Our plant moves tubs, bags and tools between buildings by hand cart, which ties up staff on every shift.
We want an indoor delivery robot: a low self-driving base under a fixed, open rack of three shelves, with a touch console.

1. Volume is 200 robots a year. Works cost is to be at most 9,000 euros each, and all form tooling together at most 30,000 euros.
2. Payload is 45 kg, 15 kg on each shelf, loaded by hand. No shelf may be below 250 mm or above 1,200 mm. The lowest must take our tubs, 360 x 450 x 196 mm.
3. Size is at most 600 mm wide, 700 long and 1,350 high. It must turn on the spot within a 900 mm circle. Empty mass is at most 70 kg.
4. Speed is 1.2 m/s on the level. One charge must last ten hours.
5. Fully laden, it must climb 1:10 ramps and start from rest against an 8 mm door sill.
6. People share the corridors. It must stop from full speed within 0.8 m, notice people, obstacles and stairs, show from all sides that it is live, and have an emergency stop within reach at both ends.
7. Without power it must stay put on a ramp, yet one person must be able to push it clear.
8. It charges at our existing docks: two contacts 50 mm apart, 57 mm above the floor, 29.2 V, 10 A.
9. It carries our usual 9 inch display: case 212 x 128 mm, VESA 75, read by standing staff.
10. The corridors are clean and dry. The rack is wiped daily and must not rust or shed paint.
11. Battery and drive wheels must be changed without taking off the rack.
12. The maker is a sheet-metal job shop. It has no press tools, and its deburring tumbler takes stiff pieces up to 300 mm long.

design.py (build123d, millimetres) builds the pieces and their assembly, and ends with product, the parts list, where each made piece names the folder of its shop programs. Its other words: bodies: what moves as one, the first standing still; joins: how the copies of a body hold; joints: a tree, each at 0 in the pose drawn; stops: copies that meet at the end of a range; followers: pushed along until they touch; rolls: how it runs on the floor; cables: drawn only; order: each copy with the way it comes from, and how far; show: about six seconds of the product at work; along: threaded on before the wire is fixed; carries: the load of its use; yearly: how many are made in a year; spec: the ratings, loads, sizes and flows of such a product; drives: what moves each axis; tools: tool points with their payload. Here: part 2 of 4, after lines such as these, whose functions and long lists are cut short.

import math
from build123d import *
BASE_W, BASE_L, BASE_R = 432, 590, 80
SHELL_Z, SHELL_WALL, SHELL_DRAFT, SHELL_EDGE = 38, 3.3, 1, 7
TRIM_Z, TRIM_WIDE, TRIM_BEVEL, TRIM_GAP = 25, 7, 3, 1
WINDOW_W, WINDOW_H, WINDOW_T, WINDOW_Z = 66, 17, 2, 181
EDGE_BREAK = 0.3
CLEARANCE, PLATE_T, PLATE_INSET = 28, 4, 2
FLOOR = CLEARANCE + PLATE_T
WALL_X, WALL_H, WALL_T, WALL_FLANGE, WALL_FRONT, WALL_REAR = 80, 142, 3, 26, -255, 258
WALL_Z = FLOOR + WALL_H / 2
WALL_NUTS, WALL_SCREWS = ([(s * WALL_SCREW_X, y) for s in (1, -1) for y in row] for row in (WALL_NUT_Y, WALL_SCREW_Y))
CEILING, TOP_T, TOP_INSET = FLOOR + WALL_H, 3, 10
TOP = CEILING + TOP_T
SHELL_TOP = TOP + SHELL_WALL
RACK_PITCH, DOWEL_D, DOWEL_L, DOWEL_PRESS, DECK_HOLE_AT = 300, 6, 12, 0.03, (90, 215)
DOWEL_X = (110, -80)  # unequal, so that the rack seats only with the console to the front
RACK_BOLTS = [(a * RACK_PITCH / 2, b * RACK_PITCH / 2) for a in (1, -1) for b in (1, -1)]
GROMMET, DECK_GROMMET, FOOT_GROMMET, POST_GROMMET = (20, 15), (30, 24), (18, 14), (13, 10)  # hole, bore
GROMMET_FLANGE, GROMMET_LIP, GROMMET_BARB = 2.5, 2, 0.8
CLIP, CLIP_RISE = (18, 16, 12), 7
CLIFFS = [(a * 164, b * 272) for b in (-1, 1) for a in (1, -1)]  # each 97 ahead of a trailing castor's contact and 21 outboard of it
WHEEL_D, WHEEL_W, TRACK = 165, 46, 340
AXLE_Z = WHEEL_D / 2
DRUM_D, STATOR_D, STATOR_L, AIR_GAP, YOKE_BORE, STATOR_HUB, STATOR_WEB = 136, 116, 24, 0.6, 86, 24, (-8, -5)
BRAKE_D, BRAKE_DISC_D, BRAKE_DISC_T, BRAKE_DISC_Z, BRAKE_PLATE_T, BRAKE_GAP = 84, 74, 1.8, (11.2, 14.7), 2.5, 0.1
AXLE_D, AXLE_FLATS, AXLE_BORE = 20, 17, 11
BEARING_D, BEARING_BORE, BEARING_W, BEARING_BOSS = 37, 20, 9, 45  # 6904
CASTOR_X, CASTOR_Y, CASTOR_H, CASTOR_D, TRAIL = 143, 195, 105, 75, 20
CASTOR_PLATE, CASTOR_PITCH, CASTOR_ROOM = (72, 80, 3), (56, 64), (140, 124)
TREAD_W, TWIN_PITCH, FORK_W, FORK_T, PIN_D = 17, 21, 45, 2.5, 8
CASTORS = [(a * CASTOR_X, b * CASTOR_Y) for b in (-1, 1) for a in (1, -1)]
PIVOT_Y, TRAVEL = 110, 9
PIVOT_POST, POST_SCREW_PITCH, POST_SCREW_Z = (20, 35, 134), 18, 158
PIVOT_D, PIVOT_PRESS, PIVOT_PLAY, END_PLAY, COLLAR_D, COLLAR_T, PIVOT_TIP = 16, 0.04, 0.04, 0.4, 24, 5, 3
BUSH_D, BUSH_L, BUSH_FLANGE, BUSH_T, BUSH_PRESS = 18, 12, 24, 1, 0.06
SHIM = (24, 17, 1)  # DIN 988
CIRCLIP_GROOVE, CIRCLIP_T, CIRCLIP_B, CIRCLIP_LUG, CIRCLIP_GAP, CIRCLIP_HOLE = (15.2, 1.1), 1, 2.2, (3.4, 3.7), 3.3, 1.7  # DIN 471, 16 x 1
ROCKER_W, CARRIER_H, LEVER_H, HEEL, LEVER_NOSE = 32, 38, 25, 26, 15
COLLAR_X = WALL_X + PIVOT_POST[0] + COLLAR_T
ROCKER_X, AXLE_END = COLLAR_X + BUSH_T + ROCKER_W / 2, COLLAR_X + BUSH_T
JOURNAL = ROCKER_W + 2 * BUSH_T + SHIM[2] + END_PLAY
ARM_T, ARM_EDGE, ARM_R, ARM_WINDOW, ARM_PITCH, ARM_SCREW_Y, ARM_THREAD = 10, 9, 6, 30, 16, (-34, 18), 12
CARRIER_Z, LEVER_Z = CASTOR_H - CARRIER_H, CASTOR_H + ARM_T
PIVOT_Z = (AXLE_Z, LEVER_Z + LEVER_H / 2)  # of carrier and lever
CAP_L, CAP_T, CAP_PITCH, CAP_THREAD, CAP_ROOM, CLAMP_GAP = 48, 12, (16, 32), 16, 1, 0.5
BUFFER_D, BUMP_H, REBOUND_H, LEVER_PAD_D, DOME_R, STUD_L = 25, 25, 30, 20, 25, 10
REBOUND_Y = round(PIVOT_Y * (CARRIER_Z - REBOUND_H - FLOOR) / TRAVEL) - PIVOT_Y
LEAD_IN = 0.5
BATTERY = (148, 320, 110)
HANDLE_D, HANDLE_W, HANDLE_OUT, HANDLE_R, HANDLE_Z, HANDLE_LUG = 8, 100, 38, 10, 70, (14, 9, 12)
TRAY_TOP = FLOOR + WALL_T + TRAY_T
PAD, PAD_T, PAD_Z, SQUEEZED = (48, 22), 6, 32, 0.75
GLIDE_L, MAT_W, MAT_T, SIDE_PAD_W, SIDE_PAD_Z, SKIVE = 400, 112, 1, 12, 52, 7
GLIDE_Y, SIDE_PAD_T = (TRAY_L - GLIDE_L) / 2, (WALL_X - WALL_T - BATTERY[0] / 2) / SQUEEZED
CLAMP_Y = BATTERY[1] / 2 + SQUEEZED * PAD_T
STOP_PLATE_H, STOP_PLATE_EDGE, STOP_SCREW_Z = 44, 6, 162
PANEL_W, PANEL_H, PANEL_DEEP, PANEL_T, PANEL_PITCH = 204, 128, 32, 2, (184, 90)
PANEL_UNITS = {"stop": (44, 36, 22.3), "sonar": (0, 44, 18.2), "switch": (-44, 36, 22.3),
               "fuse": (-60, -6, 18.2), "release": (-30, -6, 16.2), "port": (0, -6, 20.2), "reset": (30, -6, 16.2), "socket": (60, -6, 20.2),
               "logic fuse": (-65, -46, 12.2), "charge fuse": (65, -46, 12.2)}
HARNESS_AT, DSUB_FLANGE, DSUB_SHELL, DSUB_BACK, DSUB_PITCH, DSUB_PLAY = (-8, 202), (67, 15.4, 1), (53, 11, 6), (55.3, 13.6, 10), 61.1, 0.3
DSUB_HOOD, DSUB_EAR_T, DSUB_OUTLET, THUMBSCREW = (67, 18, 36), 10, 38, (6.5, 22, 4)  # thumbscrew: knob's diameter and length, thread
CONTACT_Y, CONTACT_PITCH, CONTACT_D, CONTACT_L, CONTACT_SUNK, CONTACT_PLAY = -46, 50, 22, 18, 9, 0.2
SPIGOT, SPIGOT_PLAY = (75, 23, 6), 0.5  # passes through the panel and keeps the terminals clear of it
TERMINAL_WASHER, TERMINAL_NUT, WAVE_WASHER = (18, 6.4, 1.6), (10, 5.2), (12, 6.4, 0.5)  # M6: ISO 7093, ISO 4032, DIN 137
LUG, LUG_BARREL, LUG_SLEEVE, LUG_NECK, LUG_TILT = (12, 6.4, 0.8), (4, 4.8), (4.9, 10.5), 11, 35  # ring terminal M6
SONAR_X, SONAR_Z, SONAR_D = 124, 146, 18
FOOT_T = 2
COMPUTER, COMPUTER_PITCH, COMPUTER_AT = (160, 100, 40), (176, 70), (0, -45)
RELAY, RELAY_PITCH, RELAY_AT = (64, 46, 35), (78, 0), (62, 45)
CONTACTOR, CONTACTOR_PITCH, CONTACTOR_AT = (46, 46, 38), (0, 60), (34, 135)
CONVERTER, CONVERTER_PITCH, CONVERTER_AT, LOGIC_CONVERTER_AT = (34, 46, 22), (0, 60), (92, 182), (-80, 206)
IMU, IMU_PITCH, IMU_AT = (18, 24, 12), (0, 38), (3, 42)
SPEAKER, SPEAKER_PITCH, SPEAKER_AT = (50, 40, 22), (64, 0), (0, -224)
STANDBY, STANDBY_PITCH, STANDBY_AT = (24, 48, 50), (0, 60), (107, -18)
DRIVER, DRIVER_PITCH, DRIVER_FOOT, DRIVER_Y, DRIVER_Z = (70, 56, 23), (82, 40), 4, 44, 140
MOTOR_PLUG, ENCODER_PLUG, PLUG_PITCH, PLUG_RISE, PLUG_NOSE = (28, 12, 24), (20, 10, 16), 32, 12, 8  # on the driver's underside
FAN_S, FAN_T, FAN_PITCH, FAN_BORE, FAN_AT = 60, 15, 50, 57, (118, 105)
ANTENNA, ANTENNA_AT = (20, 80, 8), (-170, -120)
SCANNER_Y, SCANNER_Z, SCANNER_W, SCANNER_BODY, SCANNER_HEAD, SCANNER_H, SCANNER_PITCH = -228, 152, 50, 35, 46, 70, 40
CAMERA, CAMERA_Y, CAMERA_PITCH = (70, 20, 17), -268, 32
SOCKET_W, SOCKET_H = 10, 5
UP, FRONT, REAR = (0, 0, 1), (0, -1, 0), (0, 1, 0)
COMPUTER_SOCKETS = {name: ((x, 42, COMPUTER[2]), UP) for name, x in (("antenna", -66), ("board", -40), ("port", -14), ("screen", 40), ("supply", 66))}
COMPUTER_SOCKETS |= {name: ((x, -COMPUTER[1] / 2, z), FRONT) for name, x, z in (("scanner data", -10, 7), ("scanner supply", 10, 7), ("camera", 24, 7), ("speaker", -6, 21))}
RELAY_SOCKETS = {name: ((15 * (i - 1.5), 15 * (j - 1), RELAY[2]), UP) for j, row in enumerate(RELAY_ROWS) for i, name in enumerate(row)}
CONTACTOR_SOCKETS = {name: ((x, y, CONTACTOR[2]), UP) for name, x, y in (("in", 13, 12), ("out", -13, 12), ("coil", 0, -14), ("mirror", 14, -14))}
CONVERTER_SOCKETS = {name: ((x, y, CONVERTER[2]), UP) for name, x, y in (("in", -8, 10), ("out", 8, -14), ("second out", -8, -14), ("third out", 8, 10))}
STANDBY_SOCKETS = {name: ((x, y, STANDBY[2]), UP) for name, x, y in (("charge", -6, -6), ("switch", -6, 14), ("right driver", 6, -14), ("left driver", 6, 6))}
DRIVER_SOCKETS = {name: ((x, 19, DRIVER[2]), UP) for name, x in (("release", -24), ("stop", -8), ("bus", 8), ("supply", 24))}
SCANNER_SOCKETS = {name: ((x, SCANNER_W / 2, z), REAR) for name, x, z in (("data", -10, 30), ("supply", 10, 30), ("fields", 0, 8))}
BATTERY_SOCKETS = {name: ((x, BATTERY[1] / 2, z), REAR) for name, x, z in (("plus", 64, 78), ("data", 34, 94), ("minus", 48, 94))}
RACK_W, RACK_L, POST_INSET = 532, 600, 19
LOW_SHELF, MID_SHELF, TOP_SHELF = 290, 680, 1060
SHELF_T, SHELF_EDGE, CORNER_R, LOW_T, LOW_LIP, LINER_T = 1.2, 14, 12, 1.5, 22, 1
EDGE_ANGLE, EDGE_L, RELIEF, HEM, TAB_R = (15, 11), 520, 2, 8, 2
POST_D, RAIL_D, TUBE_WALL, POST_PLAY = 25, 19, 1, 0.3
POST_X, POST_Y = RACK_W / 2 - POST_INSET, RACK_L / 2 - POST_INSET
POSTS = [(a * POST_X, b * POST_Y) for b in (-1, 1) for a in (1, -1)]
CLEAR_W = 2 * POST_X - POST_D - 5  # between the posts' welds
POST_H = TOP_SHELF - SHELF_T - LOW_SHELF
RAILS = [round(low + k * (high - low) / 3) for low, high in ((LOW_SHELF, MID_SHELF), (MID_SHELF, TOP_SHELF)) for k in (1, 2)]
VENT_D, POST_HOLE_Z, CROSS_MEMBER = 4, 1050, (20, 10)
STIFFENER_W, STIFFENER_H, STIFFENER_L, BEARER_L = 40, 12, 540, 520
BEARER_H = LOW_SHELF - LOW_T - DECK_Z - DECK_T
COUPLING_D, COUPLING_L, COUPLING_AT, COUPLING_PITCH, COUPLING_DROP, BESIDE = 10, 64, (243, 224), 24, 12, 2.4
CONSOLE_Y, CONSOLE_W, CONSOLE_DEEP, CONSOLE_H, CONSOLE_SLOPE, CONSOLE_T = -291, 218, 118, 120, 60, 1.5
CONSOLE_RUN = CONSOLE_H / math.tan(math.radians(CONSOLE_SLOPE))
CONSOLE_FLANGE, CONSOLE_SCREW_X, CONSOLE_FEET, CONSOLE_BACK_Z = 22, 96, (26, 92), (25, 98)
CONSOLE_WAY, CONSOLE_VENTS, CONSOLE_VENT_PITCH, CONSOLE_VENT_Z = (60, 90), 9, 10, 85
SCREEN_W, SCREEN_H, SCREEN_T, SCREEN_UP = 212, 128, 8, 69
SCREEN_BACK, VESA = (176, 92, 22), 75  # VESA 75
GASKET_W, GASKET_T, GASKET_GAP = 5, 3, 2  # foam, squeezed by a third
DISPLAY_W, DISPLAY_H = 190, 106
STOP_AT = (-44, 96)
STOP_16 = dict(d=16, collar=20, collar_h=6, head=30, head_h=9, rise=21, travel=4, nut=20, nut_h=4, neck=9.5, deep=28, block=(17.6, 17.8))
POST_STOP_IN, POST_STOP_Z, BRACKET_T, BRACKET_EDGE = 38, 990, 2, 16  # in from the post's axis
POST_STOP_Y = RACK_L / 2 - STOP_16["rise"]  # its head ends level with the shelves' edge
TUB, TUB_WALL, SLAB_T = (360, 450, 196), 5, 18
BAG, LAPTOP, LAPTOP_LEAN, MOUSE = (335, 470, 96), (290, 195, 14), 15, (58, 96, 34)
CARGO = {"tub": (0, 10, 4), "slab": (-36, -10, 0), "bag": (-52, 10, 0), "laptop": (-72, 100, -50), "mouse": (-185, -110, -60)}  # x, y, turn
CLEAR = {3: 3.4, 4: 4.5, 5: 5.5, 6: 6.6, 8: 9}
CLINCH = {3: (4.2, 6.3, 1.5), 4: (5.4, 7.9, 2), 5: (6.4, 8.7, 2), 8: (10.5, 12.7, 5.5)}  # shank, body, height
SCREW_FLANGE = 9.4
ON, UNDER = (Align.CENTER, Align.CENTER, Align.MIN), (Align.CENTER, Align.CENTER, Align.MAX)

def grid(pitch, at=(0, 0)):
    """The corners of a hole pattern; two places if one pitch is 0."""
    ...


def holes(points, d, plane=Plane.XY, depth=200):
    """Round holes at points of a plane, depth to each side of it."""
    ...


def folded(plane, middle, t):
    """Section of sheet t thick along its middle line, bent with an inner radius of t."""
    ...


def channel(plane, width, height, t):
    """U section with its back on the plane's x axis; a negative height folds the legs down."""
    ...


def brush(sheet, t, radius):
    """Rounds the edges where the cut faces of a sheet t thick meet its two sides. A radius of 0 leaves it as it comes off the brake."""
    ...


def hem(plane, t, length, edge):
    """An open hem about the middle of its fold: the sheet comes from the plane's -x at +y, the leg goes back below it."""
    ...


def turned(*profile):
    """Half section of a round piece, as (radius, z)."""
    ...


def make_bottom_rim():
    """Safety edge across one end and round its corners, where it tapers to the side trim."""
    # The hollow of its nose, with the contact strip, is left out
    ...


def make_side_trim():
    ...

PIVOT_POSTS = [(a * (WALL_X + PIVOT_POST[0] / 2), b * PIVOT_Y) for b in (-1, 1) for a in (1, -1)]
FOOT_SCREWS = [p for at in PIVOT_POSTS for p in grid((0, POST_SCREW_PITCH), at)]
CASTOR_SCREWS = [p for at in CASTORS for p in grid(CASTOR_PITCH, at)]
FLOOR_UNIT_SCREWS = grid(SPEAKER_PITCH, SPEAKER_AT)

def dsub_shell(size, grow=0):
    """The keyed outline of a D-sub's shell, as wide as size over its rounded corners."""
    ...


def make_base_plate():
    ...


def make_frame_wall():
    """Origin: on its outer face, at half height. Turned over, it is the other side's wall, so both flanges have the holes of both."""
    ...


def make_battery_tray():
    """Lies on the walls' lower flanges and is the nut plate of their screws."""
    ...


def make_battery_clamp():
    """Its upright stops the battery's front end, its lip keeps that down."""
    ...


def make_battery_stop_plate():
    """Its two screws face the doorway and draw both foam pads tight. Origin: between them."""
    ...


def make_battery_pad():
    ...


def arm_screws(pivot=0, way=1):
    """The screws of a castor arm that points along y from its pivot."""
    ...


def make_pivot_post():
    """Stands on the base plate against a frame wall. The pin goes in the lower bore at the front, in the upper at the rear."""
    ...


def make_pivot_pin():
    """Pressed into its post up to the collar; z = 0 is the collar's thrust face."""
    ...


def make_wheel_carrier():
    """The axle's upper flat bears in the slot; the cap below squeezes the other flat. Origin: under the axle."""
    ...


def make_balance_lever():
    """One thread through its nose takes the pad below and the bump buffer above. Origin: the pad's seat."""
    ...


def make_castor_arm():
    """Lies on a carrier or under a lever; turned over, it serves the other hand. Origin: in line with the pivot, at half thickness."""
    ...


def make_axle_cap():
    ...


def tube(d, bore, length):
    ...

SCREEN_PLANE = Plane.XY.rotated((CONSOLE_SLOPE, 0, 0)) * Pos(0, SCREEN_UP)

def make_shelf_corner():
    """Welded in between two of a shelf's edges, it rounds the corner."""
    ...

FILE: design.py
def make_bottom_shelf(edge=EDGE_BREAK):
    t, fold = LOW_T, 2 * LOW_T
    with BuildPart() as bottom:
        extrude(channel(Plane.XZ, RACK_W, LOW_LIP, t), amount=RACK_L / 2 - fold, both=True)
        fillet(bottom.edges().filter_by(Axis.X).group_by(Axis.Z)[-1], 6)
        with Locations((0, 0, LOW_LIP)):
            Box(RACK_W, EDGE_L + 2 * RELIEF, fold, align=UNDER, mode=Mode.SUBTRACT)
        fillet(bottom.edges().filter_by(Axis.X).group_by(Axis.Z)[-1].sort_by(Axis.Y)[2:-2], TAB_R)
        holes(POSTS, FOOT_GROMMET[0])  # vents and the cables' way
        holes(RACK_BOLTS, 15)  # the rack bolts pass
        brush(bottom, t, edge)
        for s in (1, -1):  # the long edges are hemmed
            add(hem(Plane((s * (RACK_W / 2 - fold), 0, LOW_LIP - fold), x_dir=UP, z_dir=(0, s, 0)), t, EDGE_L, edge))
            add(hem(Plane((0, s * (RACK_L / 2 - fold), t - fold), x_dir=(0, s, 0), z_dir=(s, 0, 0)), t, CLEAR_W, edge))
    return bottom.part


def make_shelf_liner():
    with BuildPart() as liner:
        with BuildSketch():
            RectangleRounded(CLEAR_W, RACK_L - 4 * LOW_T, 2)
        extrude(amount=LINER_T)
    return liner.part


def make_shelf_stiffener():
    with BuildPart() as stiffener:
        extrude(channel(Plane.XZ, STIFFENER_W, STIFFENER_H, SHELF_T), amount=STIFFENER_L / 2, both=True)
    return stiffener.part


def make_edge_angle():
    # Welded inside a shelf's side edge, so that one can lean on it
    t = SHELF_T
    with BuildPart() as angle:
        extrude(folded(Plane.XZ, [(-EDGE_ANGLE[0], t / 2), (-t / 2, t / 2), (-t / 2, EDGE_ANGLE[1])], t), amount=EDGE_L / 2, both=True)
    return angle.part


def make_rack_bearer(edge=EDGE_BREAK):
    with BuildPart() as bearer:
        extrude(channel(Plane.YZ, STIFFENER_W, BEARER_H, LOW_T), amount=BEARER_L / 2, both=True)
        brush(bearer, LOW_T, edge)
        holes(grid((RACK_PITCH, 0)), CLEAR[8])
        with BuildSketch():  # one dowel places the rack, the other clocks it
            with Locations((DOWEL_X[0], 0)):
                Circle(DOWEL_D / 2 + 0.2)
            with Locations((DOWEL_X[1], 0)):
                SlotOverall(DOWEL_D + 4, DOWEL_D + 0.4)
        extrude(amount=LOW_T, mode=Mode.SUBTRACT)
    return bearer.part


def make_post():
    """Its holes look to -y, along the rails."""
    side = Plane.XZ.offset(POST_D / 2)
    with BuildPart() as post:
        add(tube(POST_D, POST_D - 2 * TUBE_WALL, POST_H))
        holes([(0, z - LOW_SHELF) for z in RAILS], VENT_D, side, POST_D / 2)
        holes([(0, POST_HOLE_Z - LOW_SHELF)], POST_GROMMET[0], side, POST_D / 2)
    return post.part


def make_side_rail():
    """Along x, coped to the posts."""
    with BuildPart() as rail:
        with BuildSketch(Plane.YZ):
            Circle(RAIL_D / 2)
            Circle(RAIL_D / 2 - TUBE_WALL, mode=Mode.SUBTRACT)
        extrude(amount=POST_Y, both=True)
        holes(grid((2 * POST_Y, 0)), POST_D)
    return rail.part


def make_cross_member():
    # Box section behind a shelf's edge, coped to the posts: it keeps the rack from swaying sideways
    with BuildPart() as member:
        with BuildSketch(Plane.YZ):
            RectangleRounded(*CROSS_MEMBER, 2 * SHELF_T)
            offset(amount=-SHELF_T, mode=Mode.SUBTRACT)
        extrude(amount=POST_X, both=True)
        holes(grid((2 * POST_X, 0)), POST_D)
        holes([(0, 0)], VENT_D, Plane.XY.offset(-CROSS_MEMBER[1] / 2), CROSS_MEMBER[1] / 2)
    return member.part


def make_button_bracket():
    """Welded in between the rear left post and the top shelf's cross member. Origin: the stop button's seat."""
    top = TOP_SHELF - SHELF_T - CROSS_MEMBER[1] - POST_STOP_Z
    with BuildPart() as bracket:
        with Locations((-POST_STOP_IN, top)):
            Box(POST_STOP_IN + BRACKET_EDGE, top + BRACKET_EDGE, BRACKET_T, align=(Align.MIN, Align.MAX, Align.MAX))
        fillet(bracket.edges().filter_by(Axis.Z).group_by(Axis.X)[-1].sort_by(Axis.Y)[0], 8)
        holes([(-POST_STOP_IN, POST_Y - POST_STOP_Y)], POST_D, Plane.XZ)  # coped to the post
        holes([(0, 0)], STOP_16["d"] + 0.2)
    return bracket.part


def make_console_left_side():
    t, x = CONSOLE_T, CONSOLE_W / 2
    back, toe = CONSOLE_DEEP - t, 2 * t / math.tan(math.radians(CONSOLE_SLOPE))
    with BuildPart() as side:
        with BuildSketch(Plane.YZ.offset(x)):
            Polygon((toe, 2 * t), (back - 2 * t, 2 * t), (back - 2 * t, CONSOLE_H), (CONSOLE_RUN, CONSOLE_H), align=None)
        extrude(amount=-t)
        extrude(folded(Plane.XZ.offset(-10), [(x - t / 2, 8), (x - t / 2, t / 2), (x - CONSOLE_FLANGE, t / 2)], t), amount=back - 14, dir=REAR)
        extrude(folded(Plane.XY.offset(4), [(x - t / 2, back - 8), (x - t / 2, back - t / 2), (x - CONSOLE_FLANGE, back - t / 2)], t), amount=CONSOLE_H - 8, dir=UP)
        holes([(CONSOLE_SCREW_X, y) for y in CONSOLE_FEET], CLINCH[4][0], depth=5)
        holes([(CONSOLE_SCREW_X, z) for z in CONSOLE_BACK_Z], CLINCH[4][0], Plane.XZ.offset(-back), 5)
    return side.part


def make_console_right_side():
    with BuildPart() as side:
        add(make_console_left_side())
        mirror(about=Plane.YZ, mode=Mode.REPLACE)
    return side.part


def make_console_face():
    t, slope = CONSOLE_T, math.radians(CONSOLE_SLOPE)
    on_slope = lambda z: (z / math.tan(slope) + t / 2 / math.sin(slope), z)
    with BuildPart() as face:
        extrude(folded(Plane.YZ, [on_slope(1), on_slope(CONSOLE_H - t / 2), (CONSOLE_DEEP, CONSOLE_H - t / 2)], t), amount=CONSOLE_W / 2 - t, both=True)
        with BuildSketch(Plane(SCREEN_PLANE)):
            RectangleRounded(SCREEN_BACK[0] + 1, SCREEN_BACK[1] + 1, 3)
        extrude(amount=-t, mode=Mode.SUBTRACT)
        holes([STOP_AT], STOP_16["d"] + 0.2, Plane.XY.offset(CONSOLE_H), 5)
    return face.part


def make_console_back(edge=EDGE_BREAK):
    """The console's top rests on it when the stop button is struck."""
    with BuildPart() as back:
        with BuildSketch():
            RectangleRounded(CONSOLE_W, CONSOLE_H - CONSOLE_T - 1, 2, align=(Align.CENTER, Align.MIN))
            with Locations((0, CONSOLE_VENT_Z)):
                with GridLocations(CONSOLE_VENT_PITCH, 0, CONSOLE_VENTS, 1):
                    SlotOverall(30, 3, rotation=90, mode=Mode.SUBTRACT)
        extrude(amount=CONSOLE_T)
        brush(back, CONSOLE_T, edge)
        holes([(s * CONSOLE_SCREW_X, z - 1) for s in (1, -1) for z in CONSOLE_BACK_Z], CLEAR[4])
    return back.part


def make_screen_gasket():
    with BuildPart() as gasket:
        with BuildSketch():
            RectangleRounded(*(v + 2 + 2 * GASKET_W for v in SCREEN_BACK[:2]), 3 + GASKET_W)
            RectangleRounded(*(v + 2 for v in SCREEN_BACK[:2]), 3, mode=Mode.SUBTRACT)
        extrude(amount=GASKET_T)
    return gasket.part


def make_screen_clamp():
    """Screwed to the screen's back, its legs press on the inside of the console's face and draw the screen onto its gasket."""
    t = CONSOLE_T
    with BuildPart() as clamp:
        extrude(channel(Plane.YZ, SCREEN_BACK[1] + 10, SCREEN_BACK[2] - GASKET_GAP, t), amount=VESA / 2 + 8, both=True)
        holes(grid((VESA, VESA)), CLEAR[4])
    return clamp.part


# ---------------------------------------------------------------- bought units
def make_hub_motor_stator():
    """Along z, with the tread's middle at 0 and the axle toward -z: axle, spider, wound core and encoder head."""
    half, core, seat = WHEEL_W / 2, STATOR_D / 2, BEARING_BORE / 2 - 0.02
    end, shoulder = AXLE_END - TRACK / 2, AXLE_END + ROCKER_W - TRACK / 2
    inner, stack, hub, yoke = half - BEARING_W - 2, STATOR_L / 2, STATOR_HUB / 2, YOKE_BORE / 2
    with BuildPart() as stator:
        revolve(turned((AXLE_BORE / 2, end), (AXLE_D / 2 - 0.55, end), (AXLE_D / 2 - 0.05, end + 0.5), (AXLE_D / 2 - 0.05, shoulder), (hub, shoulder), (hub, -half - 1), (seat, -half - 1),
                       (seat, -inner + 0.1), (hub, -inner + 0.1), (hub, STATOR_WEB[0]), (yoke, STATOR_WEB[0]), (yoke, -stack), (yoke + 3, -stack), (yoke + 3, -stack - 5), (core - 2, -stack - 5),
                       (core - 2, -stack), (core, -stack), (core, stack), (core - 2, stack), (core - 2, stack + 5), (yoke + 3, stack + 5), (yoke + 3, stack), (yoke, stack),
                       (yoke, STATOR_WEB[1]), (hub, STATOR_WEB[1]), (hub, inner - 0.1), (seat, inner - 0.1), (seat, half - 2.5), (0, half - 2.5), (0, -8), (AXLE_BORE / 2, -8)), axis=Axis.Z)
        with Locations((0, 0, end)):
            with GridLocations(AXLE_FLATS + 4, 0, 2, 1):
                Box(4, AXLE_D, shoulder - end, align=ON, mode=Mode.SUBTRACT)
        with Locations((0, 30, STATOR_WEB[0])):
            Box(16, 10, 6, align=UNDER)
    return stator.part


def make_hub_brake():
    """On the stator's web: coil body, sprung armature, middle plate and end plate on three sleeves, as the coil holds it open."""
    armature = BRAKE_DISC_Z[0] - BRAKE_GAP - BRAKE_PLATE_T
    middle, plate = (z + BRAKE_DISC_T + BRAKE_GAP for z in BRAKE_DISC_Z)
    with BuildPart() as brake:
        with BuildSketch(Plane.XY.offset(STATOR_WEB[1])):
            Circle(BRAKE_D / 2)
            Circle(STATOR_HUB / 2, mode=Mode.SUBTRACT)
        extrude(amount=armature - STATOR_WEB[1])
        for z, t in ((armature, BRAKE_PLATE_T), (middle, BRAKE_DISC_Z[1] - BRAKE_GAP - middle), (plate, BRAKE_PLATE_T)):
            with BuildSketch(Plane.XY.offset(z)):
                Circle(BRAKE_D / 2)
                Circle(BEARING_BOSS / 2 + 2, mode=Mode.SUBTRACT)
            extrude(amount=t)
        with Locations((0, 0, armature)):
            with PolarLocations((BRAKE_D + BRAKE_DISC_D) / 4, 3):
                Cylinder(2, plate - armature, align=ON)
    return brake.part


def make_hub_brake_disc():
    # Splined on the rotor's bearing boss; the splines are left out
    return tube(BRAKE_DISC_D, BEARING_BOSS, BRAKE_DISC_T)


def make_hub_motor_rotor():
    half, bore, seat, boss = WHEEL_W / 2, STATOR_D / 2 + AIR_GAP, BEARING_D / 2, BEARING_BOSS / 2
    inner = half - BEARING_W - 2
    with BuildPart() as rotor:
        revolve(turned((0, half), (DRUM_D / 2, half), (DRUM_D / 2, -half), (STATOR_HUB / 2 + 1, -half), (STATOR_HUB / 2 + 1, 2 - half), (seat, 2 - half), (seat, -inner), (boss, -inner), (boss, 3 - half),
                       (bore + 3, 3 - half), (bore + 3, -STATOR_L / 2), (bore, -STATOR_L / 2), (bore, STATOR_L / 2), (bore + 3, STATOR_L / 2), (bore + 3, half - 3),
                       (boss, half - 3), (boss, inner - 1), (seat, inner - 1), (seat, half - 2), (0, half - 2)), axis=Axis.Z)
        with Locations((0, 0, half)):
            with PolarLocations(42, 6):
                Box(30, 12, 1, align=UNDER, mode=Mode.SUBTRACT)
    return rotor.part


def make_hub_bearing():
    with BuildPart() as bearing:
        Cylinder(BEARING_D / 2, BEARING_W)
        Cylinder(BEARING_BORE / 2, BEARING_W, mode=Mode.SUBTRACT)
    return bearing.part


def make_tyre():
    with BuildPart() as tyre:
        Cylinder(WHEEL_D / 2, WHEEL_W)
        fillet(tyre.edges().filter_by(GeomType.CIRCLE), 8)
        Cylinder(DRUM_D / 2, WHEEL_W, mode=Mode.SUBTRACT)
    return tyre.part


def make_castor_plate():
    """The castor's origin is on the floor, under its pivot."""
    under = CASTOR_H - CASTOR_PLATE[2]
    with BuildPart() as plate:
        with BuildSketch(Plane.XY.offset(under)):
            RectangleRounded(*CASTOR_PLATE[:2], 6)
        extrude(amount=CASTOR_PLATE[2])
        revolve(turned((0, under), (18, under), (18, under - 8), (6, under - 8), (6, under - 13), (10, under - 13), (10, under - 15), (0, under - 15)), axis=Axis.Z)
        holes(grid(CASTOR_PITCH), CLEAR[6])
    return plate.part


def make_castor_fork():
    crown, axle = CASTOR_H - CASTOR_PLATE[2] - 8, CASTOR_D / 2
    with BuildPart() as fork:
        with BuildSketch(Plane.YZ):
            Polygon((-20, crown), (-20, crown - 8), (TRAIL - 8, axle - 8), (TRAIL + 9, axle - 8), (TRAIL + 9, crown - 14), (22, crown), align=None)
        extrude(amount=FORK_W / 2, both=True)
        with Locations((0, 0, crown - 4.9)):
            Box(FORK_W - 2 * FORK_T, 100, 100, align=UNDER, mode=Mode.SUBTRACT)
        holes([(0, 0)], 12.1)
        with Locations(Location((0, TRAIL, axle), (0, 90, 0))):
            Cylinder(PIN_D / 2 - 0.03, FORK_W)
            with Locations((0, 0, FORK_W / 2 + 1), (0, 0, -FORK_W / 2 - 1)):
                Cylinder(5, 2)
    return fork.part


def make_castor_wheel():
    with BuildPart() as wheel:
        with Locations((0, 0, -TWIN_PITCH / 2), (0, 0, TWIN_PITCH / 2)):
            Cylinder(CASTOR_D / 2, TREAD_W)
        fillet(wheel.edges().filter_by(GeomType.CIRCLE), 4)
        for s in (-1, 1):
            holes([(0, 0)], CASTOR_D - 22, Plane.XY.offset(s * (TWIN_PITCH + TREAD_W) / 2), 2)
        Cylinder(9, FORK_W - 2 * FORK_T - 0.4)
        holes([(0, 0)], PIN_D)
    return wheel.part


def make_pivot_bush():
    r = (BUSH_D + BUSH_PRESS) / 2
    with BuildPart() as bush:
        revolve(turned((PIVOT_D / 2, BUSH_T), (BUSH_FLANGE / 2, BUSH_T), (BUSH_FLANGE / 2, 0), (r, 0), (r, BUSH_T - BUSH_L + 0.8), (r - 0.45, BUSH_T - BUSH_L), (PIVOT_D / 2, BUSH_T - BUSH_L)), axis=Axis.Z)
    return bush.part


def make_circlip():
    inner, across = CIRCLIP_GROOVE[0] / 2, (CIRCLIP_GAP + CIRCLIP_LUG[0]) / 2
    reach = inner + CIRCLIP_LUG[1]
    with BuildPart() as ring:
        with BuildSketch():
            with Locations((0, 0.2 * CIRCLIP_B)):
                Circle(inner + 0.8 * CIRCLIP_B)
            with Locations(*grid((2 * across, 0))):
                Rectangle(CIRCLIP_LUG[0], reach, align=(Align.CENTER, Align.MAX))
            Circle(reach, mode=Mode.INTERSECT)
            Circle(inner, mode=Mode.SUBTRACT)
            Rectangle(CIRCLIP_GAP, 2 * reach, align=(Align.CENTER, Align.MAX), mode=Mode.SUBTRACT)
        extrude(amount=CIRCLIP_T)
        holes(grid((2 * across, 0), (0, -math.sqrt((reach - CIRCLIP_HOLE) ** 2 - across ** 2))), CIRCLIP_HOLE)
    return ring.part


def make_buffer(d, height):
    """Domed, on an M6 stud."""
    with BuildPart() as buffer:
        with BuildSketch(Plane.XZ):
            with BuildLine():
                rim = (d / 2, height - DOME_R + math.sqrt(DOME_R ** 2 - d ** 2 / 4))
                Polyline((0, height), (0, -STUD_L), (3, -STUD_L), (3, 0), (d / 2, 0), rim)
                RadiusArc((0, height), rim, DOME_R)
            make_face()
        revolve(axis=Axis.Z)
    return buffer.part


def sockets(places):
    """Shrouded sockets, each with a slot for its plug's key."""
    for at, way in places:
        with Locations(Plane(at, x_dir=(0, 1, 0) if way[0] else (1, 0, 0), z_dir=way)):
            Box(SOCKET_W, SOCKET_W, SOCKET_H, align=ON)
            with Locations((0, 0, 1)):
                Box(SOCKET_W - 2, SOCKET_W - 2, SOCKET_H, align=ON, mode=Mode.SUBTRACT)
                Box(2, SOCKET_W, SOCKET_H, align=(Align.CENTER, Align.MIN, Align.MIN), mode=Mode.SUBTRACT)


def cased(size, pitch, places, fins=0, foot=FOOT_T):
    """A case on a screw-down foot."""
    with BuildPart() as case:
        with BuildSketch():
            RectangleRounded(max(size[0], pitch[0] + 12), max(size[1], pitch[1] + 12), 3)
        extrude(amount=foot)
        with BuildSketch():
            RectangleRounded(*size[:2], 3)
        extrude(amount=size[2])
        holes(grid(pitch), CLEAR[3])
        if fins:
            with Locations((0, -size[1] / 2 - 1, size[2])):
                with GridLocations(size[0] / (fins + 1), 0, fins, 1):
                    Box(size[0] / (fins + 1) / 2, size[1] / 2 + fins - 14, 8, align=(Align.CENTER, Align.MIN, Align.MAX), mode=Mode.SUBTRACT)
        sockets(places)
    return case.part


def top_socket(size):
    return (0, 0, size[2]), UP


def plug_nose(size):
    """The part of a plug that lies in its socket, keyed by a cut corner."""
    with BuildPart() as nose:
        Box(size[0] - 2, size[1] - 2, PLUG_NOSE, align=UNDER)
        chamfer(nose.edges().filter_by(Axis.Z).group_by(Axis.X)[0].sort_by(Axis.Y)[0], 2)
    return nose.part


def make_latching_plug(size):
    """z = 0 is the face of its socket; the latch's lever lies on its outer side."""
    with BuildPart() as housing:
        Box(*size, align=ON)
        fillet(housing.edges().filter_by(Axis.Z), 1.5)
        add(plug_nose(size))
        with Locations((0, size[1] / 2)):
            Box(6, 2.5, size[2] - 4, align=(Align.CENTER, Align.MIN, Align.MIN))
    return housing.part


ENCODER_SOCKET, MOTOR_SOCKET = (Location((x, -DRIVER[1] / 2, PLUG_RISE), (90, 0, 0)) for x, y in grid((PLUG_PITCH, 0)))


def make_computer():
    return cased(COMPUTER, COMPUTER_PITCH, COMPUTER_SOCKETS.values(), fins=18)


def make_servo_driver():
    with BuildPart() as driver:
        add(cased(DRIVER, DRIVER_PITCH, DRIVER_SOCKETS.values(), foot=DRIVER_FOOT))
        for socket, size in ((ENCODER_SOCKET, ENCODER_PLUG), (MOTOR_SOCKET, MOTOR_PLUG)):
            with Locations(socket):
                add(plug_nose(size), mode=Mode.SUBTRACT)
    return driver.part


def make_standby_battery():
    return cased(STANDBY, STANDBY_PITCH, STANDBY_SOCKETS.values())


def make_safety_relay():
    return cased(RELAY, RELAY_PITCH, RELAY_SOCKETS.values())


def make_contactor():
    return cased(CONTACTOR, CONTACTOR_PITCH, CONTACTOR_SOCKETS.values())


def make_converter():
    return cased(CONVERTER, CONVERTER_PITCH, CONVERTER_SOCKETS.values())


def make_inertial_sensor():
    return cased(IMU, IMU_PITCH, [top_socket(IMU)])


def make_speaker():
    return cased(SPEAKER, SPEAKER_PITCH, [top_socket(SPEAKER)])


def make_battery():
    """With a bow handle on its rear end, by which it is drawn out and carried; the bow hangs folded down."""
    end, x, low = BATTERY[1] / 2, HANDLE_W / 2, HANDLE_Z - HANDLE_OUT
    y = end + HANDLE_LUG[1] / 2
    with BuildPart() as battery:
        Box(*BATTERY, align=ON)
        fillet(battery.edges(), 4)
        sockets(BATTERY_SOCKETS.values())
        with Locations((-x, y, HANDLE_Z), (x, y, HANDLE_Z)):
            Box(*HANDLE_LUG)
        with BuildLine(Plane.XZ.offset(-y)) as bow:
            FilletPolyline((-x, HANDLE_Z), (-x, low), (x, low), (x, HANDLE_Z), radius=HANDLE_R)
        with BuildSketch(Plane((-x, y, HANDLE_Z))):
            Circle(HANDLE_D / 2)
        sweep(path=bow.wire())
    return battery.part


def glide(width, t, length=GLIDE_L):
    """Along y; its ends are skived, so that the battery rides up."""
    with BuildPart() as strip:
        with BuildSketch(Plane.YZ):
            half = [(length / 2, 0), (length / 2, 0.2), (length / 2 - SKIVE, t)]
            Polygon(*half, *[(-y, z) for y, z in half[::-1]], align=None)
        extrude(amount=width / 2, both=True)
    return strip.part


def make_battery_mat():
    return glide(MAT_W, MAT_T)


def make_battery_side_pad():
    return glide(SIDE_PAD_W, SIDE_PAD_T)


def make_battery_top_pad():
    return glide(PAD[0], PAD_T, PAD[1])


def make_harness_socket():
    """z = 0 is the top plate's underside."""
    with BuildPart() as socket:
        Box(*DSUB_FLANGE, align=UNDER)
        extrude(dsub_shell(DSUB_SHELL), amount=-DSUB_FLANGE[2] - DSUB_SHELL[2])
        extrude(dsub_shell(DSUB_BACK), amount=DSUB_BACK[2])
        holes(grid((DSUB_PITCH, 0)), CLEAR[3])
    return socket.part


def make_harness_plug():
    """Its shroud goes over the socket's shell, and two thumbscrews draw its ears against the jack posts."""
    with BuildPart() as hood:
        with BuildSketch():
            RectangleRounded(*DSUB_HOOD[:2], 3)
        extrude(amount=-DSUB_EAR_T)
        with BuildSketch(Plane.XZ):
            half = [(DSUB_OUTLET / 2, -DSUB_HOOD[2]), (DSUB_SHELL[0] / 2, -DSUB_EAR_T)]
            Polygon(*half, *[(-x, z) for x, z in half[::-1]], align=None)
        extrude(amount=DSUB_HOOD[1] / 2, both=True)
        extrude(dsub_shell(DSUB_SHELL, 0.6), amount=DSUB_SHELL[2] - 0.5)
        extrude(dsub_shell(DSUB_SHELL), amount=DSUB_SHELL[2], mode=Mode.SUBTRACT)
        holes(grid((DSUB_PITCH, 0)), CLEAR[3])
    return hood.part


def make_thumbscrew():
    with BuildPart() as screw:
        Cylinder(THUMBSCREW[0] / 2, THUMBSCREW[1], align=ON)
        chamfer(screw.edges().group_by(Axis.Z)[-1], LEAD_IN)
        Cylinder(1.5, DSUB_EAR_T + THUMBSCREW[2], align=UNDER)
        with Locations((0, 0, THUMBSCREW[1])):
            Box(1, THUMBSCREW[0], 1.5, align=UNDER, mode=Mode.SUBTRACT)
    return screw.part


def lug_barrel(x):
    """Across a ring lug's barrel, x from the stud."""
    return Plane((x, 0, LUG_BARREL[0] / 2), z_dir=(1, 0, 0))


def make_ring_lug():
    with BuildPart() as lug:
        with BuildSketch():
            Circle(LUG[0] / 2)
            Rectangle(LUG_NECK - 0.2, 0.85 * LUG_BARREL[0], align=(Align.MIN, Align.CENTER))
            Circle(LUG[1] / 2, mode=Mode.SUBTRACT)
        extrude(amount=LUG[2])
        with Locations(lug_barrel(LUG_NECK - LUG[2])):
            add(tube(LUG_BARREL[0], LUG_BARREL[0] - 2 * LUG[2], LUG_BARREL[1]))
    return lug.part


def make_lug_sleeve():
    with BuildPart() as sleeve:
        with Locations(lug_barrel(LUG_NECK)):
            add(tube(LUG_SLEEVE[0], LUG_BARREL[0], LUG_SLEEVE[1]))
    return sleeve.part


def make_laser_scanner():
    head = SCANNER_HEAD / 2
    with BuildPart() as scanner:
        with BuildSketch():
            RectangleRounded(SCANNER_W, SCANNER_W, 4)
        extrude(amount=SCANNER_BODY)
        revolve(turned((0, SCANNER_BODY), (head, SCANNER_BODY), (head, SCANNER_BODY + 4), (head - 3, SCANNER_BODY + 5), (head - 1, SCANNER_H - 10), (head, SCANNER_H - 10), (head - 2, SCANNER_H), (0, SCANNER_H)), axis=Axis.Z)
        holes(grid((SCANNER_PITCH, SCANNER_PITCH)), 3, depth=7)
        sockets(SCANNER_SOCKETS.values())
    return scanner.part


CAMERA_SOCKET = ((CAMERA[0] / 2 - SOCKET_W / 2, 0, 2), REAR)


def make_depth_camera():
    """Origin: the middle of its back."""
    with BuildPart() as camera:
        with BuildSketch(Plane.XZ):
            RectangleRounded(CAMERA[0], CAMERA[2], 1)
        extrude(amount=CAMERA[1])
        holes([(-20, 0), (0, 0), (20, 0)], 9, Plane.XZ.offset(CAMERA[1]), 1)
        holes(grid((CAMERA_PITCH, 0)), 3, Plane.XZ, 7)
        sockets([CAMERA_SOCKET])
    return camera.part


def make_fan():
    with BuildPart() as fan:
        with BuildSketch():
            RectangleRounded(FAN_S, FAN_S, 4)
            Circle(FAN_BORE / 2, mode=Mode.SUBTRACT)
        extrude(amount=FAN_T)
        holes(grid((FAN_PITCH, FAN_PITCH)), 4.3)
        Cylinder(FAN_S / 4, FAN_T - 1, align=ON)
        with PolarLocations(21, 3):
            Box(17, 3, 2, align=ON)
        with Locations((0, 0, 8.5)):
            with PolarLocations(20, 7):
                Box(13, 12, 1, rotation=(45, 0, 0))
    return fan.part


def make_antenna():
    with BuildPart() as antenna:
        with BuildSketch():
            SlotOverall(ANTENNA[1], ANTENNA[0], rotation=90)
        extrude(amount=ANTENNA[2])
    return antenna.part


def make_stop_body(s):
    with BuildPart() as body:
        Cylinder(s["collar"] / 2, s["collar_h"], align=ON)
        fillet(body.edges().group_by(Axis.Z)[-1], 1.2)
        Cylinder(s["d"] / 2, s["neck"], align=UNDER)
        holes([(0, 0)], 0.8 * s["d"] + 0.2, Plane.XY.offset(s["collar_h"]), s["travel"] + 4)
    return body.part


def make_stop_head(s):
    with BuildPart() as head:
        with Locations((0, 0, s["rise"])):
            Cylinder(s["head"] / 2, s["head_h"], align=UNDER)
        fillet(head.edges().group_by(Axis.Z)[-1], s["head_h"] / 2)
        fillet(head.edges().group_by(Axis.Z)[0], 1.5)
        with Locations((0, 0, s["collar_h"] - 4)):
            Cylinder(0.4 * s["d"], s["rise"] - s["collar_h"], align=ON)
    return head.part


def make_stop_nut(s):
    return tube(s["nut"], s["d"], s["nut_h"])


def make_stop_contacts(s):
    with BuildPart() as contacts:
        with Locations((0, 0, -s["neck"])):
            Box(s["collar"], s["collar"], 6, align=UNDER)
            Box(*s["block"], s["deep"] - s["neck"], align=UNDER)
    return contacts.part


def make_panel_unit(d, flange, proud, deep, face_d, face_deep):
    """Goes in from outside; a nut draws its flange onto the panel."""
    with BuildPart() as unit:
        Cylinder(flange / 2, proud, align=ON)
        chamfer(unit.edges().group_by(Axis.Z)[-1], 0.8)
        Cylinder(d / 2, deep, align=UNDER)
        chamfer(unit.edges().group_by(Axis.Z)[0], 0.5)
        holes([(0, 0)], face_d, Plane.XY.offset(proud), face_deep)
    return unit.part


# Thread, flange, height before and depth behind the panel, recess in the face
FUSE_HOLDER, SERVICE_PORT, RESET_BUTTON, CHARGE_SOCKET = (18, 23, 12, 45, 8, 1), (20, 25, 8, 30, 16, 7), (16, 19, 3, 28, 12, 0.5), (20, 24, 11, 18, 17, 9)
RELEASE_SWITCH, RELEASE_KNOB = (16, 19, 3, 34, 15, 0.5), (14, 5, 16)
SMALL_FUSE_HOLDER, CLIFF = (12, 15, 12, 35, 6, 1), (12, 15, 2, 30, 8, 0.5)

SONAR, SONAR_ARM, SONAR_BARB = (SONAR_D, 22, 2, 18, 14, 0.4), 1, 0.5
SONAR_SOCKET = ((0, 0, -SONAR[3]), (0, 0, -1))
SWITCH_D, SWITCH_BODY, SWITCH_DEEP, NUT_T = 22, 34, 36, 3


def make_clip_in_sonar():
    """Two arms, rooted at its back, catch behind the shell's wall."""
    r, catch, root = SONAR_D / 2 - 0.05, -SHELL_WALL - 0.3, 3 - SONAR[3]
    with BuildPart() as sonar:
        add(make_panel_unit(2 * r, *SONAR[1:]))
        for s in (1, -1):
            with BuildSketch(Plane.XZ):
                Polygon(*[(s * x, z) for x, z in ((r - 2 * SONAR_ARM, 0), (r - 2 * SONAR_ARM, root), (r - SONAR_ARM, root), (r - SONAR_ARM, catch), (r, catch), (r, 0))][::s], align=None)
            extrude(amount=r, both=True, mode=Mode.SUBTRACT)
            with BuildSketch(Plane.XZ):
                Polygon(*[(s * x, z) for x, z in ((r - SONAR_ARM, catch), (r - SONAR_ARM, catch - 6), (r + SONAR_BARB, catch - 0.5), (r + SONAR_BARB, catch))][::s], align=None)
            extrude(amount=2, both=True)
        sockets([SONAR_SOCKET])
    return sonar.part


def make_main_switch():
    """Goes in from behind; z = 0 is the panel's back."""
    with BuildPart() as switch:
        Cylinder(SWITCH_BODY / 2, SWITCH_DEEP, align=UNDER)
        Cylinder(SWITCH_D / 2, 12, align=ON)
        with BuildSketch():
            SlotOverall(SWITCH_D - 2, 5)
        extrude(amount=28)
    return switch.part


def make_release_switch():
    with BuildPart() as switch:
        add(make_panel_unit(*RELEASE_SWITCH))
        with BuildSketch():
            SlotOverall(*RELEASE_KNOB[:2], rotation=90)
        extrude(amount=RELEASE_KNOB[2])
    return switch.part


def make_nut(d, flats, height):
    with BuildPart() as nut:
        with BuildSketch():
            RegularPolygon(flats / 2, 6, major_radius=False)
            Circle(d / 2, mode=Mode.SUBTRACT)
        extrude(amount=height)
    return nut.part


def make_panel_nut(d):
    return make_nut(d, d + 4, NUT_T)


SCREEN_SOCKET = ((CONSOLE_WAY[0], 0, -SCREEN_BACK[2]), (0, 0, -1))


def make_screen_case():
    with BuildPart() as case:
        with BuildSketch():
            RectangleRounded(SCREEN_W, SCREEN_H, 4)
        extrude(amount=SCREEN_T)
        with BuildSketch(Plane.XY.offset(SCREEN_T)):
            RectangleRounded(SCREEN_W - 3, SCREEN_H - 3, 2.5)
        extrude(amount=-2, mode=Mode.SUBTRACT)
        with BuildSketch():
            RectangleRounded(*SCREEN_BACK[:2], 3)
        extrude(amount=-SCREEN_BACK[2])
        holes(grid((VESA, VESA)), 4, Plane.XY.offset(-SCREEN_BACK[2]), 8)
        sockets([SCREEN_SOCKET])
    return case.part


def make_screen_border():
    with BuildPart() as border:
        with BuildSketch():
            RectangleRounded(SCREEN_W - 3, SCREEN_H - 3, 2.5)
            Rectangle(DISPLAY_W, DISPLAY_H, mode=Mode.SUBTRACT)
        extrude(amount=2)
    return border.part


def make_screen_display():
    with BuildPart() as display:
        Box(DISPLAY_W, DISPLAY_H, 2, align=ON)
    return display.part


def make_grommet(size, t):
    hole, bore, lip = size[0] / 2, size[1] / 2, GROMMET_LIP
    with BuildPart() as grommet:
        revolve(turned((bore, lip), (hole + GROMMET_FLANGE - 0.8, lip), (hole + GROMMET_FLANGE, 0), (hole, 0), (hole, -t), (hole + GROMMET_BARB, -t), (hole - 0.5, -t - lip), (bore, -t - lip)), axis=Axis.Z)
    return grommet.part


def make_post_grommet():
    """As it lies in the post's wall; the origin is on the post's axis."""
    hole, bore = POST_GROMMET
    inside = POST_D - 2 * TUBE_WALL
    with BuildPart() as grommet:
        for d, outer, inner in ((hole + 2, POST_D + 2, POST_D), (hole, POST_D, inside), (hole + 2 * GROMMET_BARB, inside, inside - 2)):
            with BuildPart():
                with Locations((0, 0, -hole)):
                    add(tube(outer, inner, 2 * hole))
                Cylinder(d / 2, POST_D, rotation=(90, 0, 0), align=ON, mode=Mode.INTERSECT)
        holes([(0, 0)], bore, Plane.XZ)
    return grommet.part


def make_cable_clip():
    with BuildPart() as clip:
        Box(*CLIP, align=UNDER)
        with BuildSketch(Plane.XZ):
            with Locations((0, -CLIP_RISE)):
                SlotOverall(11, 6.5)
        extrude(amount=CLIP[1] / 2, both=True, mode=Mode.SUBTRACT)
    return clip.part


def make_coupling_clip():
    """Its jaws are a little narrower than the couplings that snap into them."""
    with BuildPart() as clip:
        Box(COUPLING_PITCH + COUPLING_D + 3, CLIP[1], COUPLING_DROP + 2.5, align=UNDER)
        holes(grid((COUPLING_PITCH, 0), (0, -COUPLING_DROP)), COUPLING_D, Plane.XZ)
        with Locations((0, 0, -3)):
            Box(COUPLING_PITCH - COUPLING_D - 3, CLIP[1], COUPLING_DROP, align=UNDER, mode=Mode.SUBTRACT)
    return clip.part


def make_cable_coupling():
    """Plug and socket as mated, along z, with the ring nut clear of the clip."""
    r, half = COUPLING_D / 2, COUPLING_L / 2
    with BuildPart() as coupling:
        revolve(turned((0, -half), (r - 1.8, -half), (r, 10 - half), (r, 10), (r - 1, 10), (r - 1, 11), (r, 11), (r, half - 10), (r - 1.8, half), (0, half)), axis=Axis.Z)
    return coupling.part


def make_screw(d, length, cap=False, flange=0):
    """ISO 7380 button head, plain or with a flange, or ISO 4762 cap screw."""
    head, high, key = {3: (5.5, 3, 2.5), 4: (7, 4, 3), 5: (8.5, 5, 4), 6: (10, 6, 5), 8: (13, 8, 6)}[d] if cap else {3: (5.7, 1.65, 2), 4: (7.6, 2.2, 2.5), 5: (9.5, 2.75, 3), 6: (10.5, 3.3, 4)}[d]
    crown = [(head / 2, 0.9 * high), (0.45 * head, high)] if cap else [(head / 2, 0.15 * high), (0.45 * head, 0.4 * high), (0.65 * key, high)]
    with BuildPart() as screw:
        revolve(turned((0, -length), (d / 2 - 0.4, -length), (d / 2, 0.4 - length), (d / 2, 0), (head / 2, 0), *crown, (0, high)), axis=Axis.Z)
        if flange:
            Cylinder(flange / 2, 0.2 * d, align=ON)
        with BuildSketch(Plane.XY.offset(high)):
            RegularPolygon(key / 2, 6, major_radius=False)
        extrude(amount=-0.55 * high, mode=Mode.SUBTRACT)
    return screw.part


def make_clinch_nut(d):
    shank, body, high = CLINCH[d]
    with BuildPart() as nut:
        Cylinder(body / 2, high, align=ON)
        Cylinder(shank / 2, 0.9, align=UNDER)
        holes([(0, 0)], d)
    return nut.part


def make_standoff(d, height, stud, flats):
    with BuildPart() as standoff:
        with BuildSketch():
            RegularPolygon(flats / 2, 6, major_radius=False)
        extrude(amount=height)
        Cylinder(d / 2, stud, align=UNDER)
        holes([(0, 0)], d, Plane.XY.offset(height), min(2 * d, height - 1))
    return standoff.part


def make_dowel():
    with BuildPart() as dowel:
        Cylinder(DOWEL_D / 2, DOWEL_L, align=ON)
        chamfer(dowel.edges().filter_by(GeomType.CIRCLE), 0.6)
    return dowel.part


def make_tub():
    with BuildPart() as tub:
        with BuildSketch():
            RectangleRounded(*TUB[:2], 8)
        extrude(amount=TUB[2])
        with BuildSketch(Plane.XY.offset(TUB_WALL)):
            RectangleRounded(TUB[0] - 2 * TUB_WALL, TUB[1] - 2 * TUB_WALL, 3)
        extrude(amount=TUB[2], mode=Mode.SUBTRACT)
    return tub.part


def make_slab():
    with BuildPart() as slab:
        with BuildSketch():
            RectangleRounded(*TUB[:2], 8)
        extrude(amount=SLAB_T)
    return slab.part


def make_bag():
    with BuildPart() as pocket:
        with BuildSketch(Plane.XY.offset(BAG[2] / 2)):
            with Locations((0, -BAG[1] / 5)):
                RectangleRounded(BAG[0] - 30, BAG[1] / 2 + 10, 50)
        extrude(amount=BAG[2] / 2 + 30, taper=10)
        fillet(pocket.edges().group_by(Axis.Z)[-1], 28)
    with BuildPart() as bag:
        with BuildSketch():
            RectangleRounded(*BAG[:2], 40)
        extrude(amount=BAG[2])
        fillet(bag.edges().group_by(Axis.Z)[-1], 32)
        fillet(bag.edges().group_by(Axis.Z)[0], 12)
        add(pocket.part)
        with BuildSketch(Plane.XY.offset(14)):  # handle
            with Locations((0, -BAG[1] / 2)):
                RectangleRounded(140, 130, 35)
                RectangleRounded(104, 86, 20, mode=Mode.SUBTRACT)
        extrude(amount=16)
    return bag.part


LAPTOP_LID = Location((0, LAPTOP[1] / 2 - 6, LAPTOP[2] - 2), (90 - LAPTOP_LEAN, 0, 0)) * Pos(0, LAPTOP[1] / 2)


def make_laptop():
    with BuildPart() as laptop:
        with BuildSketch():
            RectangleRounded(*LAPTOP[:2], 6)
        extrude(amount=LAPTOP[2])
        with Locations((0, 22, LAPTOP[2])):
            Box(LAPTOP[0] - 30, 95, 1, align=UNDER, mode=Mode.SUBTRACT)
        with BuildSketch(Plane(LAPTOP_LID)):
            RectangleRounded(*LAPTOP[:2], 6)
        extrude(amount=-5)
    return laptop.part


def make_laptop_display():
    with BuildPart() as display:
        with Locations((0, 5)):
            Box(LAPTOP[0] - 22, LAPTOP[1] - 40, 0.6, align=ON)
    return display.part


def make_mouse():
    with BuildPart() as mouse:
        with BuildSketch():
            RectangleRounded(*MOUSE[:2], 26)
        extrude(amount=MOUSE[2])
        fillet(mouse.edges().group_by(Axis.Z)[-1], 22)
    return mouse.part


# ---------------------------------------------------------------- places
OVER = Rot(180, 0, 0)
SIDES = [Rot(0, 0, 0), Rot(0, 0, 180)]  # left, right
WHEELS = [side * Location(Plane((TRACK / 2, 0, AXLE_Z), x_dir=(0, 0, 1), z_dir=(1, 0, 0))) for side in SIDES]
WALLS = [Pos(WALL_X, 0, WALL_Z), Pos(-WALL_X, 0, WALL_Z) * Rot(0, 180, 0)]
DRIVERS = [Location(Plane((s * WALL_X, DRIVER_Y, DRIVER_Z), x_dir=(0, s, 0), z_dir=(s, 0, 0))) for s in (1, -1)]
ROCKERS = [(s * ROCKER_X, 0) for s in (1, -1)]
PIVOTS = [Location(Plane((s * COLLAR_X, y, z), x_dir=(0, s, 0), z_dir=(s, 0, 0))) for y, z in zip((-PIVOT_Y, PIVOT_Y), PIVOT_Z) for s in (1, -1)]
POST_HEADS = [Location(Plane((s * WALL_X, y, POST_SCREW_Z), x_dir=(0, s, 0), z_dir=(s, 0, 0))) for y in (-PIVOT_Y, PIVOT_Y) for s in (1, -1)]
ARMS = [Location(Plane((a * ROCKER_X, b * PIVOT_Y, CASTOR_H + ARM_T / 2), x_dir=(a, 0, 0), z_dir=(0, 0, a * b))) for b in (-1, 1) for a in (1, -1)]
COUPLINGS = [Location((*at, LOW_SHELF - LOW_T - COUPLING_DROP), (90, 0, 0)) for at in grid((COUPLING_PITCH, 0), COUPLING_AT)]
FRONT_CLAMP = Location((0, -CLAMP_Y, TRAY_TOP), (0, 0, 180))
STOP_PLATE = Location(Plane((0, CLAMP_Y, STOP_SCREW_Z), x_dir=(-1, 0, 0), z_dir=REAR))
LOGIC_CONVERTER = Location((*LOGIC_CONVERTER_AT, TOP), (0, 0, 90))
PANEL = Location(Plane((0, WALL_REAR, WALL_Z), x_dir=(-1, 0, 0), z_dir=REAR))
ON_PANEL = {name: PANEL * Pos(x, y, PANEL_T) for name, (x, y, d) in PANEL_UNITS.items()}
BEHIND_PANEL = Pos(0, 0, -PANEL_T) * OVER
TERMINALS = [PANEL * Pos(x, y, PANEL_T - SPIGOT[2]) * OVER for x, y in grid((CONTACT_PITCH, 0), (0, CONTACT_Y))]
LUGS = [terminal * Location((0, 0, TERMINAL_WASHER[2] + TERMINAL_NUT[1]), (0, 0, s * LUG_TILT - 90)) for terminal, s in zip(TERMINALS, (1, -1))]
SONAR_Y = BASE_L / 2 + (SHELL_TOP - SONAR_Z + SONAR[1] / 2) * math.tan(math.radians(SHELL_DRAFT))
SONARS = [Location((s * SONAR_X, SONAR_Y, SONAR_Z), (-90, 0, 0)) for s in (1, -1)]
CONSOLE = Pos(0, CONSOLE_Y, TOP_SHELF)
SCREEN = CONSOLE * SCREEN_PLANE * Pos(0, 0, GASKET_GAP)
CONSOLE_STOP = CONSOLE * Pos(*STOP_AT, CONSOLE_H)
POST_STOP = Location(Plane((POST_X - POST_STOP_IN, POST_STOP_Y, POST_STOP_Z), x_dir=(-1, 0, 0), z_dir=REAR))
BATTERY_AT = Pos(0, 0, TRAY_TOP + MAT_T)
SCANNER_AT, CAMERA_AT = Pos(0, SCANNER_Y, SCANNER_Z), Pos(0, CAMERA_Y, WINDOW_Z)


def laid(name, z):
    x, y, turn = CARGO[name]
    return Location((x, y, z), (0, 0, turn))


def placed(shape, points, z=0, turn=Rot(0, 0, 0), on=Pos(0, 0, 0)):
    """Copies of a shape at points of the plane z of a place."""
    return [on * Pos(*point, z) * turn * shape for point in points]


def at_each(shape, places):
    return [place * shape for place in places]


if __name__ == "__main__":
    m3x6, m3x8, m4x6, m4x8, m4x10, m5x8, m5x12, m6x16 = (make_screw(d, length) for d, length in ((3, 6), (3, 8), (4, 6), (4, 8), (4, 10), (5, 8), (5, 12), (6, 16)))
    clinch4, clinch5, bush, post, clip = make_clinch_nut(4), make_clinch_nut(5), make_pivot_bush(), make_post(), make_cable_clip()
    pad, corner, disc, terminal_nut = make_battery_pad(), make_shelf_corner(), make_hub_brake_disc(), make_nut(6, *TERMINAL_NUT)
    bearing, cover_screw = make_hub_bearing(), make_screw(4, 12, flange=SCREW_FLANGE)
    post_screw, arm_screw, cap_screw = (make_screw(d, length, cap=True) for d, length in ((5, 25), (6, 20), (6, 25)))
    back_screws = [(s * CONSOLE_SCREW_X, z) for s in (1, -1) for z in CONSOLE_BACK_Z]
    console_back = CONSOLE * Location(Plane.XZ.offset(-CONSOLE_DEEP))
    assembly = Compound(children=[
        Pos(0, 0, CLEARANCE) * make_base_plate(),  # Base plate-1
        *at_each(make_bottom_rim(), [side * Pos(0, 0, TRIM_Z) for side in SIDES]),  # Bottom rim
        *at_each(make_side_trim(), [side * Pos(0, 0, TRIM_Z) for side in SIDES]),  # Side trim
        *at_each(make_frame_wall(), WALLS),  # Frame wall
        *placed(clinch5, WALL_NUTS, CEILING - WALL_T, OVER),  # Wall nut
        *placed(clinch4, grid(PANEL_PITCH), -WALL_T, OVER, PANEL),  # Door nut
        *[copy for head in POST_HEADS for copy in placed(clinch5, grid((POST_SCREW_PITCH, 0)), -WALL_T, OVER, head)],  # Post nut
        Pos(0, 0, FLOOR + WALL_T) * make_battery_tray(),  # Battery tray-1
        *placed(m5x12, WALL_SCREWS, CLEARANCE, OVER),  # Wall screw
        *placed(make_pivot_post(), PIVOT_POSTS, FLOOR),  # Pivot post
        *placed(m6x16, FOOT_SCREWS, CLEARANCE, OVER),  # Foot screw
        *[copy for head in POST_HEADS for copy in placed(post_screw, grid((POST_SCREW_PITCH, 0)), PIVOT_POST[0], on=head)],  # Post screw
        *at_each(make_pivot_pin(), PIVOTS),  # Pivot pin
        *[pivot * end * bush for pivot in PIVOTS for end in (Pos(0, 0, BUSH_T) * OVER, Pos(0, 0, BUSH_T + ROCKER_W))],  # Pivot bush
        *at_each(tube(*SHIM), [pivot * Pos(0, 0, JOURNAL - SHIM[2]) for pivot in PIVOTS]),  # Pivot shim
        *at_each(make_circlip(), [pivot * Pos(0, 0, JOURNAL) for pivot in PIVOTS]),  # Pivot circlip
        *placed(make_wheel_carrier(), ROCKERS, CARRIER_Z),  # Wheel carrier
        *placed(make_buffer(BUFFER_D, REBOUND_H), [(x, REBOUND_Y) for x, y in ROCKERS], CARRIER_Z, OVER),  # Rebound buffer
        *placed(make_balance_lever(), ROCKERS, LEVER_Z),  # Balance lever
        *placed(make_buffer(LEVER_PAD_D, ARM_T), ROCKERS, LEVER_Z, OVER),  # Lever pad
        *placed(make_buffer(BUFFER_D, BUMP_H), ROCKERS, LEVER_Z + LEVER_H),  # Bump buffer
        *at_each(make_castor_arm(), ARMS),  # Castor arm
        *[copy for at in ROCKERS for copy in placed(arm_screw, arm_screws(-PIVOT_Y, -1), LEVER_Z, on=Pos(*at))],  # Arm screw
        *[copy for at in ROCKERS for copy in placed(arm_screw, arm_screws(PIVOT_Y), CASTOR_H, OVER, Pos(*at))],  # Arm screw
        *placed(make_castor_plate(), CASTORS),  # Castor plate
        *placed(make_castor_fork(), CASTORS),  # Castor fork
        *placed(make_castor_wheel(), [(x, y + TRAIL) for x, y in CASTORS], CASTOR_D / 2, Rot(0, 90, 0)),  # Castor wheel
        *placed(m6x16, CASTOR_SCREWS, CASTOR_H - CASTOR_PLATE[2], OVER),  # Castor screw
        *at_each(make_hub_motor_stator(), WHEELS),  # Hub motor stator
        *at_each(make_hub_motor_rotor(), WHEELS),  # Hub motor rotor
        *[wheel * Pos(0, 0, s * (WHEEL_W / 2 - 2 - BEARING_W / 2)) * bearing for wheel in WHEELS for s in (1, -1)],  # Hub bearing
        *at_each(make_tyre(), WHEELS),  # Tyre
        *at_each(make_hub_brake(), WHEELS),  # Hub brake
        *[wheel * Pos(0, 0, z) * disc for wheel in WHEELS for z in BRAKE_DISC_Z],  # Hub brake disc
        *placed(make_axle_cap(), ROCKERS, AXLE_Z - AXLE_FLATS / 2 - CAP_T),  # Axle cap
        *placed(cap_screw, [p for at in ROCKERS for p in grid(CAP_PITCH, at)], AXLE_Z - AXLE_FLATS / 2 - CAP_T, OVER),  # Axle screw
        *at_each(make_servo_driver(), DRIVERS),  # Servo driver
        *[copy for driver in DRIVERS for copy in placed(m3x8, grid(DRIVER_PITCH), DRIVER_FOOT, on=driver)],  # Driver screw
        *at_each(make_latching_plug(MOTOR_PLUG), [driver * MOTOR_SOCKET for driver in DRIVERS]),  # Hub motor plug
        *at_each(make_latching_plug(ENCODER_PLUG), [driver * ENCODER_SOCKET for driver in DRIVERS]),  # Encoder plug
        Pos(*SPEAKER_AT, FLOOR) * make_speaker(),  # Speaker-1
        *placed(make_panel_unit(*CLIFF), CLIFFS, CLEARANCE, OVER),  # Cliff sensor
        *placed(make_panel_nut(CLIFF[0]), CLIFFS, FLOOR),  # Cliff sensor nut
        *placed(m3x6, FLOOR_UNIT_SCREWS, FLOOR + FOOT_T),  # Floor unit screw
        Pos(0, GLIDE_Y, TRAY_TOP) * make_battery_mat(),  # Battery mat-1
        BATTERY_AT * make_battery(),  # Battery-1
        FRONT_CLAMP * make_battery_clamp(),  # Battery clamp-1
        FRONT_CLAMP * Location((0, 0, PAD_Z), (90, 0, 0)) * pad,  # Battery pad-1
        STOP_PLATE * Pos(0, STOP_PLATE_EDGE - STOP_PLATE_H + PAD[1] / 2 + 1) * OVER * pad,  # Battery pad-2
        STOP_PLATE * make_battery_stop_plate(),  # Battery stop plate-1
